**Background**

A builder of small single-phase distribution transformers, of about 15 kVA, winds its coils by machine and fits them when finished. It needs the magnetic core: a rectangular closed loop with two legs and one window, which can be opened to take the coils and then closed again. The transformer is energised all year, so its owner pays for the core's no-load loss day and night.

**Goals**

- Carry the flux of the builder's existing 230 V, 50 Hz coil, which has 115 turns.
- Lose no more than 7.5 W and draw no more than 14 VA at no load.
- Open to take finished coils, close again, and allow at least one later reopening to change a coil.
- Arrive closed, and stay closed when lifted with one end hanging.

**Constraints**

- The coil formers have a bore of 60 x 150 mm. A leg, with everything on it, may measure at most 59 x 145 mm.
- The coils and their barriers need a clear window of 180 x 105 mm with corners of 6.4 mm radius.
- The closed core may be at most 340 mm long.
- It works in oil or dry air, with the core at up to 110 °C continuously. No loose flakes may reach the oil.
- No closed conducting turn may circle the flux path. One strip, fitted by the builder, must earth all the core's metal.
- The volume is 3,000 a year.
- This is a middle-priced product. Buyers weigh its price against the cost of its losses over the transformer's life.

**Design reasoning**

## What the coil demands of the section

The coil gives 230 / 115 = 2.0 V a turn. At 50 Hz and a working level of 1.35 T, that needs 2.0 / (4.44 × 50 × 1.35) = 67 cm² of metal.

Grain-oriented silicon steel could carry this flux, but at about three times the loss of amorphous iron ribbon. That is some 20 W against a limit of 7.5 W, so the core is amorphous ribbon.

The ribbon is 0.025 mm thick, and a width of 142 mm suits the 145 mm limit. It takes 1,890 layers: 1,890 × 0.025 × 142 = 67.1 cm². They fill about 88 % of their stack, so the ribbon builds to 53.6 mm. With a 0.3 mm steel sheet inside and outside, the leg is 54.2 mm thick.

## Where and how the loop opens

The joint decides the exciting current.

| Joint | Result |
|---|---|
| Two sawn halves | Even 0.01 mm of air at each of two faces takes 19 ampere-turns at the peak, or 27 VA. Fails 14 VA |
| Staggered butt cuts, seven to a set | At each cut six groups carry the flux of seven: 1.34 × 7/6 = 1.56 T, which is saturation |
| Every group lapped at one place | 126 extra groups swell the yoke by 60 mm, and the core is 356 mm long. Fails 340 mm |
| **Laps in a repeating staircase** | One extra group in each set; 8.6 mm of swelling |

The staircase wins. It cannot sit in a leg, because 54.15 + 8.55 = 62.7 mm would not enter the coil. It goes in one short yoke, which stays uncoated.

Each group laps its own other end by 10 mm and stops 4 mm short of the next group, so the steps are 14 mm apart. Seven groups need 7 × 14 − 4 = 94 mm, and the yoke is straight for 95.2 mm. Eight would need 108 mm. Seven groups therefore make a packet, and 18 packets make the core. At every point along the joint at least seven groups carry each packet's flux.

The 4 mm gap is needed because the inner and outer ribbons of a group differ in girth by 2π × 0.425 = 2.7 mm. Ends sheared together fan out by 1.3 mm each way.

## How many ribbons to cut at once

Single ribbons would need 1,890 cuts a core; groups of 15 need 126. A group's flux crosses its 10 mm lap at 1.34 × 0.375 / 10 = 0.05 T. The 0.05 mm of air there takes 2 ampere-turns, and the air between the ribbons adds some more.

Groups of 30 would halve the cuts but double the flux density in the lap. I estimate 14 to 18 VA for them, at or over the limit. For groups of 15 I estimate 8 to 12 VA, to be tested on the first core.

## Keeping brittle layers in shape

Annealing gives the ribbon its low loss but makes it brittle. Resin between the layers would stress the metal and raise the loss, so only the edges are bonded. A 0.8 mm coat of epoxy covers two legs and the closed yoke on each face, and makes a stiff U that keeps the layers in register while the joint is open.

The coat ends on the legs, 23.8 mm from the joint yoke's innermost ribbon. Over its last 5 mm it thins to the level of the leg tape, so that a coil rides up it.

A closed steel ring inside the window could not open. The lining is therefore two U shapes: a long main liner, on which the packets are wound, and a short joint liner that is sprung in and can be drawn out.

The joint liner's back is formed to an arch of 135 mm radius and is pulled flat when fitted. That gives a moment of about 308 N·mm (E taken as 130 GPa). Over a lever of 19.5 mm it presses each heel outward with 16 N. At an oiled friction of 0.17 the two legs hold about 5 N, against a weight of 0.5 N.

This liner lies on insulating tape, so an earthing strip that was only tucked into the joint would not reach it. It therefore has a 12 mm slot, 5 mm below its upper edge and in line with the innermost lap, and the steel round the slot is ground bare. On closing the joint, the builder lays the end of a 10 x 0.1 mm copper strip in that lap, folds it over the innermost group's edge and down behind the liner, and brings it out through the slot and up. Pressed flat, it grips 10 × 5 = 50 mm² of bare steel on each side. It bridges 15 ribbons at one edge only, which closes no turn.

## A lock that can be used again

A crimped band would need a new band and a tool at each closing. Instead, the outer wrap has a 90 mm tab that passes through a slot in its other end and folds back. Around a 4 mm rod, the 0.3 mm sheet strains by 0.3 / 4.3 = 7 %.

Four slots, 13 mm apart, let each closing fold fresh steel. They also take up a loose stack: at 84 % filling the core is 2.7 mm thicker, and its girth grows by 2π × 2.7 = 17 mm. The tab reaches 27 mm past the first slot. A thick core starts at the second slot with 23 mm left.

With the joint yoke hanging, about 9.6 kg pulls on two runs of the wrap, or 47 N each. The fold should unroll at about 330 MPa × 90 × 0.3² / 4 / 2.15 = 310 N.

Lifted by the joint yoke, the core has its heavier part hanging from the joint, and with the lock alone it could open and fall on someone. Two transport straps therefore run round the whole outside, one on each side of the lock, each of two turns of glass-filament tape. The whole 37 kg pulls on their four runs with 37 × 9.81 / 4 = 91 N each. Tape rated at 250 N per 10 mm of width holds 2 × 1.5 × 250 = 750 N a run. The straps come off before the coils go on.

## Materials and processes at 3,000 a year

| Piece | Material | Process | What it asks of the shape |
|---|---|---|---|
| 18 ribbon packets | Amorphous iron ribbon | Shear in groups, stack, wind, anneal | One width, rounded corners, no holes |
| Main liner | Grain-oriented electrical steel, 0.3 mm | Laser, then brake in small steps | One thickness, open U |
| Joint liner | Same | Laser, form over one mandrel, then grind one spot bare | One bend line repeated on both halves |
| Outer wrap | Same | Laser, roll four corners, fold the tab on the core | One corner radius, slots longer than the tab is wide |
| 2 edge coatings | Cast epoxy, applied as a stiff paste | Spread with a trowel and cure | A level face and a masked end |
| 7 tapes, two of them transport straps | Glass-filament polyester tape, 15 x 0.15 mm | Bought on a roll, laid by hand | One width |

The volume does not call for blanking dies. Whether the shop keeps up is not shown: 3,000 × 126 = 378,000 cuts a year, and the winding and taping, have to be timed. The steel survives the anneal and lies along the flux without circling it. The bands that do circle it are insulating tape: one round each leg, and one round the joint yoke and over the tab's tip. Two short tapes cover the coating's ends on the upper face. The two transport straps lie along the flux.

## Order of assembly

1. Set the main liner on a former and wind the packets round it, from the inside outward, while the ribbon is ductile.
2. Fit the wrap, draw the tab tight and fold it.
3. Anneal the whole core at 360 °C for 2 h in nitrogen, with a field of 2,400 A/m along the ribbon. Test loss and excitation.
4. Coat and cure one face, turn the core over and coat the other. Remove the former.
5. Wrap the leg and yoke tapes, then add the short tapes and the transport straps.
6. Push in the joint liner, test again, oil and pack.

To fit coils, the builder draws out the joint liner, strips the tapes and transport straps, unbends the tab and folds the yoke's layers out in line with the legs.

## Check against the brief

| Target | Verdict |
|---|---|
| 230 V on 115 turns | Met: 1.34 T, against 1.56 T at saturation |
| Loss 7.5 W | To be tested: 36.6 kg of ribbon × 0.185 W/kg = 6.8 W |
| Excitation 14 VA | To be tested: estimated 8 to 12 VA, and up to 12.6 VA with short laps and a loose stack |
| Opens for coils, one later reopening | To be tested on the annealed, brittle ribbon; the slots allow two reopenings on fresh steel, one on the thickest core |
| Stays closed when hung | To be tested with either end hanging: the transport straps carry the whole weight, 91 N against 750 N a run. The lock alone has 47 N against about 310 N when lifted by the closed yoke; without the straps the core must not be lifted by the joint yoke, as it could open and fall on someone. The core carries no warning of this yet, and needs one |
| Leg 59 x 145 mm | Met: 55.5 x 143.8 mm; 58.2 x 144.3 mm with the loosest stack and widest ribbon, if the coats are held to 0.8 mm. Nothing holds a trowelled coat to that yet: it needs a stop for the trowel, and a gauge for each leg |
| Window 180 x 105 mm, R6.4 | Met: 182.7 x 105.8 mm clear |
| Length 340 mm | Met: 304 mm over the lock, about 310 mm with the loosest stack |
| 110 °C in oil or air | To be tested on epoxy and tape |
| No flakes in the oil | Open, and to be tested: the builder must seal the joint's bare edges after closing, and has not yet agreed to |
| No closed conducting turn | Met: only tape closes round a leg or yoke, and the earthing strip bridges one edge only |
| Earthed by one strip | To be tested with a meter: the strip grips the joint liner's bared steel and lies in the innermost lap, but the main liner and wrap drain only through their thin insulation. At, say, 100 Ω·cm² the main liner's 650 cm² would drain through 100 / 650 = 0.15 Ω where it lies close. The two need no contact of their own, which would bridge the stack, if the meter shows that they drain to the strip through the ribbon |
| Middle price | Not costed; the price has to be worked out and weighed against 6.8 W × 8,760 h = 60 kWh lost a year |

Some weak spots remain open. The bare yoke can rust and shed flakes when handled, so it is shipped oiled. Its swelling leaves slits of air in the shoulders. It also lies 0.8 mm below the coated faces, so clamping pads need packing there, which the builder must be asked to fit. At 10 % overvoltage the core reaches 1.48 T, only 5 % below saturation when cold and closer when hot. The exciting current there must be measured at 110 °C before release. On the widest ribbon, coatings of about 1.2 mm would use up the 145 mm limit.

design.py (build123d, millimetres) builds the pieces and their assembly, and ends with product, the parts list, where each made piece names the folder of its shop programs. Its other words: bodies: what moves as one, the first standing still; joins: how the copies of a body hold; joints: a tree, each at 0 in the pose drawn; holds_by: the pair that keeps a setting, or hand, or load; loose: taken away before the rest moves; flexible: thin and springy; order: each copy with the way it comes from, and how far; show: about six seconds of the product at work; set: formed after fitting; part_of: the larger machine; in_place: wound, tied or threaded where it sits; yearly: how many are made in a year; spec: the ratings, loads, sizes and flows of such a product; tools: tool points with their payload.

FILE: design.py
"""Amorphous wound transformer core with a step-lap joint in its -x yoke, locked and taped as shipped."""
from math import cos, radians, sin, sqrt, tan

from build123d import *


RIBBON_W = 142
RIBBON_T = 0.025
WINDOW_L, WINDOW_W, WINDOW_R = 183, 108, 6.4  # inside the main liner; joint liner, tapes and epoxy leave 180 x 105 clear for the coils

GROUP_T, RIBBONS = 0.425, 15  # a group of ribbons at a stacking factor of 0.88; thin groups keep the joint's exciting current low
GROUPS, PACKETS = 7, 18  # groups in a packet, packets in the core
LAP = 10  # each group laps its own other end by this
END_GAP = 4  # between the ends of neighbouring groups: room for the sheared ends to fan
LAP_GAP = 0.05  # air between lapped ends

SHEET_T = 0.3  # liners and wrap
LEAD_L, LEAD_ANGLE, LEAD_R = 4, 9, 1  # the joint liner's tips turn inward, to ride over the main liner's ends and to take a fingernail
LINER_CORNER = 2  # their corners are rounded, to spare tapes and hands
LINER_SPLAY = 1.5  # degrees that its legs lean out, so that only their heels bear
LINER_CAMBER_R, LINER_SPREAD = 135, 5  # free, its back arches into the window and its corners stand so many degrees further open
EARTH_L, EARTH_W = 12, 1.5  # slot in its back for the builder's earthing strip, 10 x 0.1; the steel round it is ground bare
EARTH_Y, EARTH_EDGE = 40, 5  # in line with the innermost lap, and so far below the upper edge
TAB_W, TAB_CORNER = 90, 3  # locking tab on the wrap's lower end
TAB_ROOT_Y, TAB_TIP_Y = -27, 0  # folded back, its tip lies under the yoke tape
FOLD_R, FOLD_OVER = 2, 30  # it is folded round a 4 mm rod (7 % strain), so many degrees past flat
SLOT_W, SLOT_L = 3, 95  # slots in the upper end
SLOTS, SLOT_Y, SLOT_PITCH = 4, 20, 13  # each closing takes the next slot and so folds fresh steel; so does a thick build
WRAP_END_Y = -45  # the upper end's edge

COAT_T, COAT_EDGE_R = 0.8, 0.5
LIP_T, LIP_H = 0.15, 1.5  # the coating's rim runs down over wrap and liner
COAT_END_X = -68  # it ends here against the leg tapes, which the joint liner just covers
FEATHER = 5  # over this length it thins to their level, so that a coil rides up it
TAPE_W, TAPE_T = 15, 0.15  # glass-filament polyester tape, drawn without its filaments
TAPE_LAP = 2  # an edge tape laps its leg tape
TAPE_DROP, TAPE_TUCK = 48, 3  # its ends, down the wrap and down the window
STRAP_TURNS, STRAP_Z = 2, 58  # transport straps of the same tape, so far each way from the ribbon's middle, to clear the lock

PACKET_T = GROUPS * GROUP_T
BUILD = PACKETS * PACKET_T + 2 * SHEET_T  # a leg, over liner and wrap
STEP = LAP + END_GAP  # from one group's lap to the next
JOINT_Y = (GROUPS * STEP - END_GAP) / 2  # the staircase of laps reaches this far each way
PACKET_SWELL = GROUP_T + LAP_GAP  # the laps add one group to each packet there
SWELL = PACKETS * PACKET_SWELL
LEG_Y = (WINDOW_W + BUILD) / 2
CORNER_X, CORNER_Y = WINDOW_L / 2 - WINDOW_R, WINDOW_W / 2 - WINDOW_R  # legs and yokes run straight to here
YOKE_IN_X = -WINDOW_L / 2 - SHEET_T  # the joint yoke's first ribbon
PLY = SHEET_T + LAP_GAP  # from sheet to sheet in the lock
LOWER_X = -WINDOW_L / 2 - BUILD - SWELL  # outside of the wrap's lower end
UPPER_X = LOWER_X - PLY  # outside of its upper end
MIN, MID, MAX = Align.MIN, Align.CENTER, Align.MAX


def outline(build, swell=0):
    """The line of the turn that lies `build` outside the window, and `swell` further out in the joint yoke."""
    with BuildSketch() as turn:
        with Locations((-swell / 2, 0)):
            RectangleRounded(WINDOW_L + 2 * build + swell, WINDOW_W + 2 * build, WINDOW_R + build)
    return turn.sketch


def half_turn(build, thickness, swell, side):
    """The near (MAX) or far (MIN) half of a turn that lies on that line."""
    with BuildSketch() as half:
        add(outline(build + thickness, swell))
        add(outline(build, swell), mode=Mode.SUBTRACT)
        Rectangle(3 * WINDOW_L, 2 * WINDOW_W, align=(MID, side), mode=Mode.INTERSECT)
    return half.sketch


def make_packet(number):
    """One packet of ribbon groups, counted from the window. Its far half lies one group further out and laps the near half in a staircase."""
    # Its 105 loose ribbons are drawn as one solid
    build, swell = SHEET_T + (number - 1) * PACKET_T, (number - 1) * PACKET_SWELL
    x = -WINDOW_L / 2 - build - swell
    with BuildPart() as packet:
        with BuildSketch():
            add(half_turn(build, PACKET_T, swell, MAX))
            add(half_turn(build, PACKET_T, swell + PACKET_SWELL, MIN))
            Rectangle(2 * WINDOW_L, 2 * JOINT_Y, align=(MAX, MID), mode=Mode.SUBTRACT)
            for k in range(GROUPS):
                with Locations((x - k * GROUP_T, -JOINT_Y)):
                    Rectangle(GROUP_T, 2 * JOINT_Y - k * STEP, align=(MAX, MIN))
                with Locations((x - k * GROUP_T - PACKET_SWELL, JOINT_Y)):
                    Rectangle(GROUP_T, LAP + k * STEP, align=(MAX, MAX))
        extrude(amount=RIBBON_W)
    return packet.part


def make_main_liner():
    """Lines both legs and the closed yoke: a U with its back at x = 0 and its legs toward +x."""
    depth = CORNER_X - YOKE_IN_X
    with BuildPart() as liner:
        with BuildSketch() as section:
            Rectangle(depth, WINDOW_W + 2 * SHEET_T, align=(MIN, MID))
            fillet(section.vertices().group_by(Axis.X)[0], WINDOW_R + SHEET_T)
            with Locations((SHEET_T, 0)):
                RectangleRounded(2 * depth, WINDOW_W, WINDOW_R, align=(MIN, MID), mode=Mode.SUBTRACT)
        extrude(amount=RIBBON_W)
    return liner.part


def liner_line():
    """The middle of the sheet in half the joint liner, as fitted: back, corner, leg, heel and tip."""
    x = SHEET_T / 2
    heel = Vector(COAT_END_X - YOKE_IN_X - TAPE_T - LEAD_L, WINDOW_W / 2 - TAPE_T - x)
    with BuildLine(mode=Mode.PRIVATE) as line:
        FilletPolyline((x, 0), (x, heel.Y - (heel.X - x) * tan(radians(LINER_SPLAY))), heel, radius=WINDOW_R + x)
        Line(heel, heel + (LEAD_L, -LEAD_L * tan(radians(LEAD_ANGLE))))
        fillet(line.vertices().sort_by_distance(heel)[0], LEAD_R + x)
    return line.edges().sort_by(Axis.X)


def make_joint_liner():
    """Lines the joint yoke. Springing its legs in pulls its arched back flat, as drawn; each heel then presses on its leg tape with 16 N."""
    line = liner_line()
    with BuildPart() as liner:
        with BuildSketch():
            trace(line, line_width=SHEET_T)
            mirror(about=Plane.XZ)
        extrude(amount=RIBBON_W)
        fillet(liner.edges().filter_by(Plane.XY).group_by(Axis.X)[-1], LINER_CORNER)
        with BuildSketch(Plane.YZ):
            with Locations((EARTH_Y, RIBBON_W - EARTH_EDGE - EARTH_W / 2)):
                SlotOverall(EARTH_L, EARTH_W)
        extrude(amount=SHEET_T, mode=Mode.SUBTRACT)
    return liner.part


def tab_line():
    """The middle of the locked tab: root, loop round the first slot's edge, and tongue lying on the upper end."""
    x, r, over = LOWER_X + SHEET_T / 2, FOLD_R + SHEET_T / 2, radians(FOLD_OVER)
    with BuildLine(mode=Mode.PRIVATE) as tab:
        root = Line((x, TAB_ROOT_Y), (x, SLOT_Y + LAP_GAP - sqrt(FOLD_R**2 - (FOLD_R - LAP_GAP)**2)))
        loop = JernArc(root @ 1, root % 1, r, 180 + FOLD_OVER)
        slope = Line(loop @ 1, loop @ 1 + loop % 1 * (2 * (r * cos(over) - PLY) / sin(over)))
        heel = JernArc(slope @ 1, slope % 1, r, -FOLD_OVER)
        Line(heel @ 1, (x - 2 * PLY, TAB_TIP_Y))
    return tab.wire()


def make_outer_wrap(locked=True):
    """One turn of sheet. Its tab is made flat; on the core it is fed through a slot, drawn tight and folded back."""
    tab = tab_line()
    if not locked:
        tab = Line(tab @ 0, tab @ 0 + (0, tab.length))
    with BuildPart() as wrap:
        with BuildSketch():
            add(half_turn(BUILD - SHEET_T, SHEET_T, SWELL, MAX))
            add(half_turn(BUILD - SHEET_T, SHEET_T, SWELL + PLY, MIN))
            # The ends overlap on the joint yoke
            with Locations((LOWER_X, 0)):
                Rectangle(SHEET_T, -TAB_ROOT_Y, align=(MIN, MAX), mode=Mode.SUBTRACT)
            with Locations((UPPER_X, 0)):
                Rectangle(SHEET_T, -WRAP_END_Y, align=(MIN, MAX))
        extrude(amount=RIBBON_W)
        with BuildSketch(Plane.YZ.offset(UPPER_X)):
            with Locations([(SLOT_Y + SLOT_W / 2 - k * SLOT_PITCH, RIBBON_W / 2) for k in range(SLOTS)]):
                SlotOverall(SLOT_L, SLOT_W, rotation=90)
        extrude(amount=SHEET_T, mode=Mode.SUBTRACT)
        with BuildSketch(Plane.XY.offset((RIBBON_W - TAB_W) / 2)):
            trace(tab, line_width=SHEET_T)
        extrude(amount=TAB_W)
        fillet(wrap.edges().filter_by(Axis.X).filter_by_position(Axis.Y, (tab @ 1).Y - PLY, (tab @ 1).Y + PLY), TAB_CORNER)
    return wrap.part


def make_edge_coating():
    """A U of epoxy on the ribbon's edges; the joint yoke stays bare so that it can be opened."""
    with BuildPart() as coating:
        with BuildSketch(Plane.XY.offset(-LIP_H)):
            add(outline(BUILD + LIP_T))
            add(outline(-LIP_T), mode=Mode.SUBTRACT)
            split(bisect_by=Plane.YZ.offset(COAT_END_X))
        extrude(amount=LIP_H + COAT_T)
        rim = coating.edges().group_by(Axis.Z)[-1]
        fillet(rim - rim.group_by(Axis.X)[0], COAT_EDGE_R)
        with BuildSketch():
            add(outline(BUILD))
            add(outline(0), mode=Mode.SUBTRACT)
        extrude(amount=-LIP_H, mode=Mode.SUBTRACT)
        with BuildSketch(Plane.XZ):
            Polygon((COAT_END_X, TAPE_T), (COAT_END_X + FEATHER, COAT_T), (COAT_END_X, COAT_T), align=None)
        extrude(amount=LEG_Y + BUILD, both=True, mode=Mode.SUBTRACT)
    return coating.part


def band(build, tongue=0):
    """A turn of glass-filament tape about z, round a section of `build` by the ribbon's width, and over a `tongue` on its -x side."""
    # Its ends overlap and stick to each other; it is drawn endless
    with BuildPart() as tape:
        with BuildSketch() as section:
            Rectangle(build, RIBBON_W)
            if tongue:
                with Locations((-build / 2, 0)):
                    Rectangle(tongue, TAB_W, align=(MAX, MID))
            inside = section.sketch
            offset(amount=TAPE_T)
            add(inside, mode=Mode.SUBTRACT)
        extrude(amount=TAPE_W / 2, both=True)
    return tape.part


def make_leg_tape():
    return band(BUILD)


def make_yoke_tape():
    return band(YOKE_IN_X - UPPER_X, PLY)


def make_edge_tape():
    """A short length over the leg tape's edge and the coating's feathered end, from the window across the leg and down the wrap."""
    x0, x1 = -TAPE_LAP, TAPE_W - TAPE_LAP
    with BuildPart() as tape:
        for t, mode in ((TAPE_T, Mode.ADD), (0, Mode.SUBTRACT)):  # its outside, less what it lies on
            with BuildSketch(Plane.XZ):
                Polygon((x0, -TAPE_DROP), (t, -TAPE_DROP), (t, -LIP_H - t), (x1, -LIP_H - t), (x1, COAT_T + t),
                        (FEATHER, COAT_T + t), (0, TAPE_T + t), (x0, TAPE_T + t), align=None)
            extrude(amount=BUILD / 2 + LIP_T + t, both=True, mode=mode)
            with Locations((x0, 0)):
                Box(TAPE_W, BUILD + 2 * t, TAPE_DROP, align=(MIN, MID, MAX), mode=mode)
        with Locations((x0, 0, -TAPE_TUCK)):
            Box(TAPE_W, BUILD, TAPE_DROP, align=(MIN, MIN, MAX), mode=Mode.SUBTRACT)
    return tape.part


def make_far_edge_tape():
    return mirror(make_edge_tape(), Plane.XZ)


def make_transport_strap():
    """Two turns of tape round the whole core, beside the lock. They carry its weight until the coils are fitted."""
    x0, x1 = UPPER_X - TAPE_T, WINDOW_L / 2 + BUILD  # from the yoke tape to the wrap; on the legs it clears two layers of tape
    with BuildPart() as strap:
        with BuildSketch():
            with Locations(((x0 + x1) / 2, 0)):
                for t, mode in ((STRAP_TURNS * TAPE_T, Mode.ADD), (0, Mode.SUBTRACT)):
                    RectangleRounded(x1 - x0 + 2 * t, WINDOW_W + 2 * BUILD + 4 * TAPE_T + 2 * t, WINDOW_R + BUILD + t, mode=mode)
        extrude(amount=TAPE_W / 2, both=True)
    return strap.part


if __name__ == "__main__":
    base = Pos(Z=COAT_T)
    middle, top = COAT_T + RIBBON_W / 2, COAT_T + RIBBON_W
    coating, leg_tape, strap = make_edge_coating(), make_leg_tape(), make_transport_strap()
    assembly = Compound(children=[
        base * Pos(X=-YOKE_IN_X) * Rot(Z=180) * make_main_liner(),  # Main liner-1
        base * make_packet(1),  # Ribbon packet 1-1
        base * make_packet(2),  # Ribbon packet 2-1
        base * make_packet(3),  # Ribbon packet 3-1
        base * make_packet(4),  # Ribbon packet 4-1
        base * make_packet(5),  # Ribbon packet 5-1
        base * make_packet(6),  # Ribbon packet 6-1
        base * make_packet(7),  # Ribbon packet 7-1
        base * make_packet(8),  # Ribbon packet 8-1
        base * make_packet(9),  # Ribbon packet 9-1
        base * make_packet(10),  # Ribbon packet 10-1
        base * make_packet(11),  # Ribbon packet 11-1
        base * make_packet(12),  # Ribbon packet 12-1
        base * make_packet(13),  # Ribbon packet 13-1
        base * make_packet(14),  # Ribbon packet 14-1
        base * make_packet(15),  # Ribbon packet 15-1
        base * make_packet(16),  # Ribbon packet 16-1
        base * make_packet(17),  # Ribbon packet 17-1
        base * make_packet(18),  # Ribbon packet 18-1
        base * make_outer_wrap(),  # Outer wrap-1
        base * Pos(Z=RIBBON_W) * coating,  # Edge coating-1
        base * Rot(X=180) * coating,  # Edge coating-2
        *[Pos(COAT_END_X - TAPE_W / 2, y, middle) * Rot(90, 90, 0) * leg_tape for y in (-LEG_Y, LEG_Y)],  # Leg tape
        Pos((YOKE_IN_X + UPPER_X) / 2, 0, middle) * Rot(X=90) * make_yoke_tape(),  # Yoke tape-1
        Pos(COAT_END_X, -LEG_Y, top) * make_edge_tape(),  # Edge tape-1
        Pos(COAT_END_X, LEG_Y, top) * make_far_edge_tape(),  # Far edge tape-1
        *[Pos(Z=middle + z) * strap for z in (-STRAP_Z, STRAP_Z)],  # Transport strap
        base * Pos(X=YOKE_IN_X + TAPE_T) * make_joint_liner(),  # Joint liner-1
    ])

packets = [f"Ribbon packet {n + 1}-1" for n in range(PACKETS)]
steel = {"material": "grain-oriented electrical steel", "finish": "#8c8e88 steel"}  # the grey insulation that the sheet is sold with
film = {"material": "polyester film", "finish": "#dcdcdc plastic", "flexible": True}  # the tape's backing
tape_lengths = {"Leg tape": 440, "Yoke tape": 460, "Edge tape": 108, "Far edge tape": 108, "Transport strap": 1900}
anneal = {"process": "age", "kind": "relieve", "of": "the whole core, formed and locked on its former, before the epoxy",
          "celsius": 360, "hours": 2, "field_a_per_m": 2400, "field": "along the ribbon", "gas": "nitrogen"}
product = {
    "name": "Amorphous wound transformer core",
    "yearly": 3000,
    "part_of": "distribution transformer",  # whose builder earths the core once, by a strip threaded through the joint liner's slot and tucked into the bare joint as it is lapped again
    "pieces": {
        **{f"Ribbon packet {n + 1}": {"folder": f"packet_{n + 1}", "material": "amorphous iron ribbon", "finish": "#5c5449 steel"} for n in range(PACKETS)},
        "Main liner": {"folder": "main_liner", **steel},
        "Joint liner": {"folder": "joint_liner", **steel, "flexible": True},
        "Outer wrap": {"folder": "outer_wrap", **steel, "flexible": True, "set": True},
        # Thixotropic epoxy paste
        "Edge coating": {"folder": "edge_coating", "material": "cast epoxy", "finish": "#6f7282 plastic"},
        # The tapes are cut from one roll, rated at 250 N per 10 mm of width, and laid on by hand
        **{name: {"bought": f"self-adhesive glass-filament tape {TAPE_W} x {TAPE_T}, {length} long", **film} for name, length in tape_lengths.items()},
    },
    "bodies": {"core": ["Main liner-1"], "liner": ["Joint liner-1"]},
    "joins": [
        *[[f"Edge coating-{n}", held, "glue"] for n in (1, 2) for held in ["Main liner-1", *packets, "Outer wrap-1"]],
        *[[f"Leg tape-{n}", held, "glue"] for n in (1, 2) for held in ["Main liner-1", *packets, "Outer wrap-1"]],
        *[["Yoke tape-1", held, "glue"] for held in [*packets, "Outer wrap-1"]],
        *[[tape, held, "glue"] for tape in ("Edge tape-1", "Far edge tape-1") for held in ["Main liner-1", "Edge coating-1", "Outer wrap-1"]],
        *[[f"Transport strap-{n}", held, "glue"] for n in (1, 2) for held in ["Outer wrap-1", "Yoke tape-1"]],
    ],
    # Nothing moves in service. To fit coils, the joint liner is drawn out, the tapes are stripped and the tab is unbent;
    # each half of the joint yoke is then flexed 90 degrees into line with its leg, layer by layer. With the coils on,
    # the liner goes back between the open halves, legs first along +x. Neither of these two moves has a joint here
    "joints": [{"name": "draw liner", "type": "slide", "on": "core", "moves": "liner", "at": [YOKE_IN_X, 0, COAT_T], "axis": [0, 0, 1],
                "range": [0, 160], "loose": True, "holds_by": ["Joint liner-1", "Leg tape-1"]}],  # by friction on both legs: 5 N when oiled
    "order": [
        {"put": ["Main liner-1"]},  # on a former, which stays in the window until the core is annealed and coated
        *[{"put": [packet], "in_place": "wound"} for packet in packets],  # as sheared, while the ribbon is still ductile
        {"put": ["Outer wrap-1"], "in_place": "wound", "then": anneal},
        # The epoxy is spread and cured on the face that lies up, and the core is turned over for the second
        *[{"put": [f"Edge coating-{n}"], "in_place": "poured"} for n in (1, 2)],
        {"put": ["Leg tape-1", "Leg tape-2", "Yoke tape-1"], "in_place": "wound"},
        {"put": ["Edge tape-1", "Far edge tape-1"], "from": [0, 0, 1], "travel": 60},
        {"put": ["Transport strap-1", "Transport strap-2"], "in_place": "wound"},
        {"put": ["Joint liner-1"], "from": [0, 0, 1], "travel": 160},
    ],
    "show": [{"move": {"draw liner": 160}, "seconds": 3}, {"move": {"draw liner": 0}, "seconds": 3}],
    "spec": {
        "size": [304, 217, 144],
        "grams": 37000,
        "hz": 50, "watts_lost": 6.8,  # 67 cm2 of metal at 1.35 T: 2.0 V a turn, 0.185 W/kg
        "volts": 230, "amps": 65, "ka": 1.6, "cooling": "ONAN",  # of the 15 kVA transformer that it serves
        # To drawing, no standard: the largest leg, over tapes and joint liner at a stacking factor of 0.84, and the least clear window
        "mates": [["Outer wrap-1", "coil leg 59x145"], ["Main liner-1", "coil window 180x105"]],
        # Opened, the core is drawn out of its coils by a strap round the closed yoke
        "swap": {"pull": [1, 0, 0], "grip": "Main liner-1", "release": "locking tab", "live": False, "tools": True},
    },
}
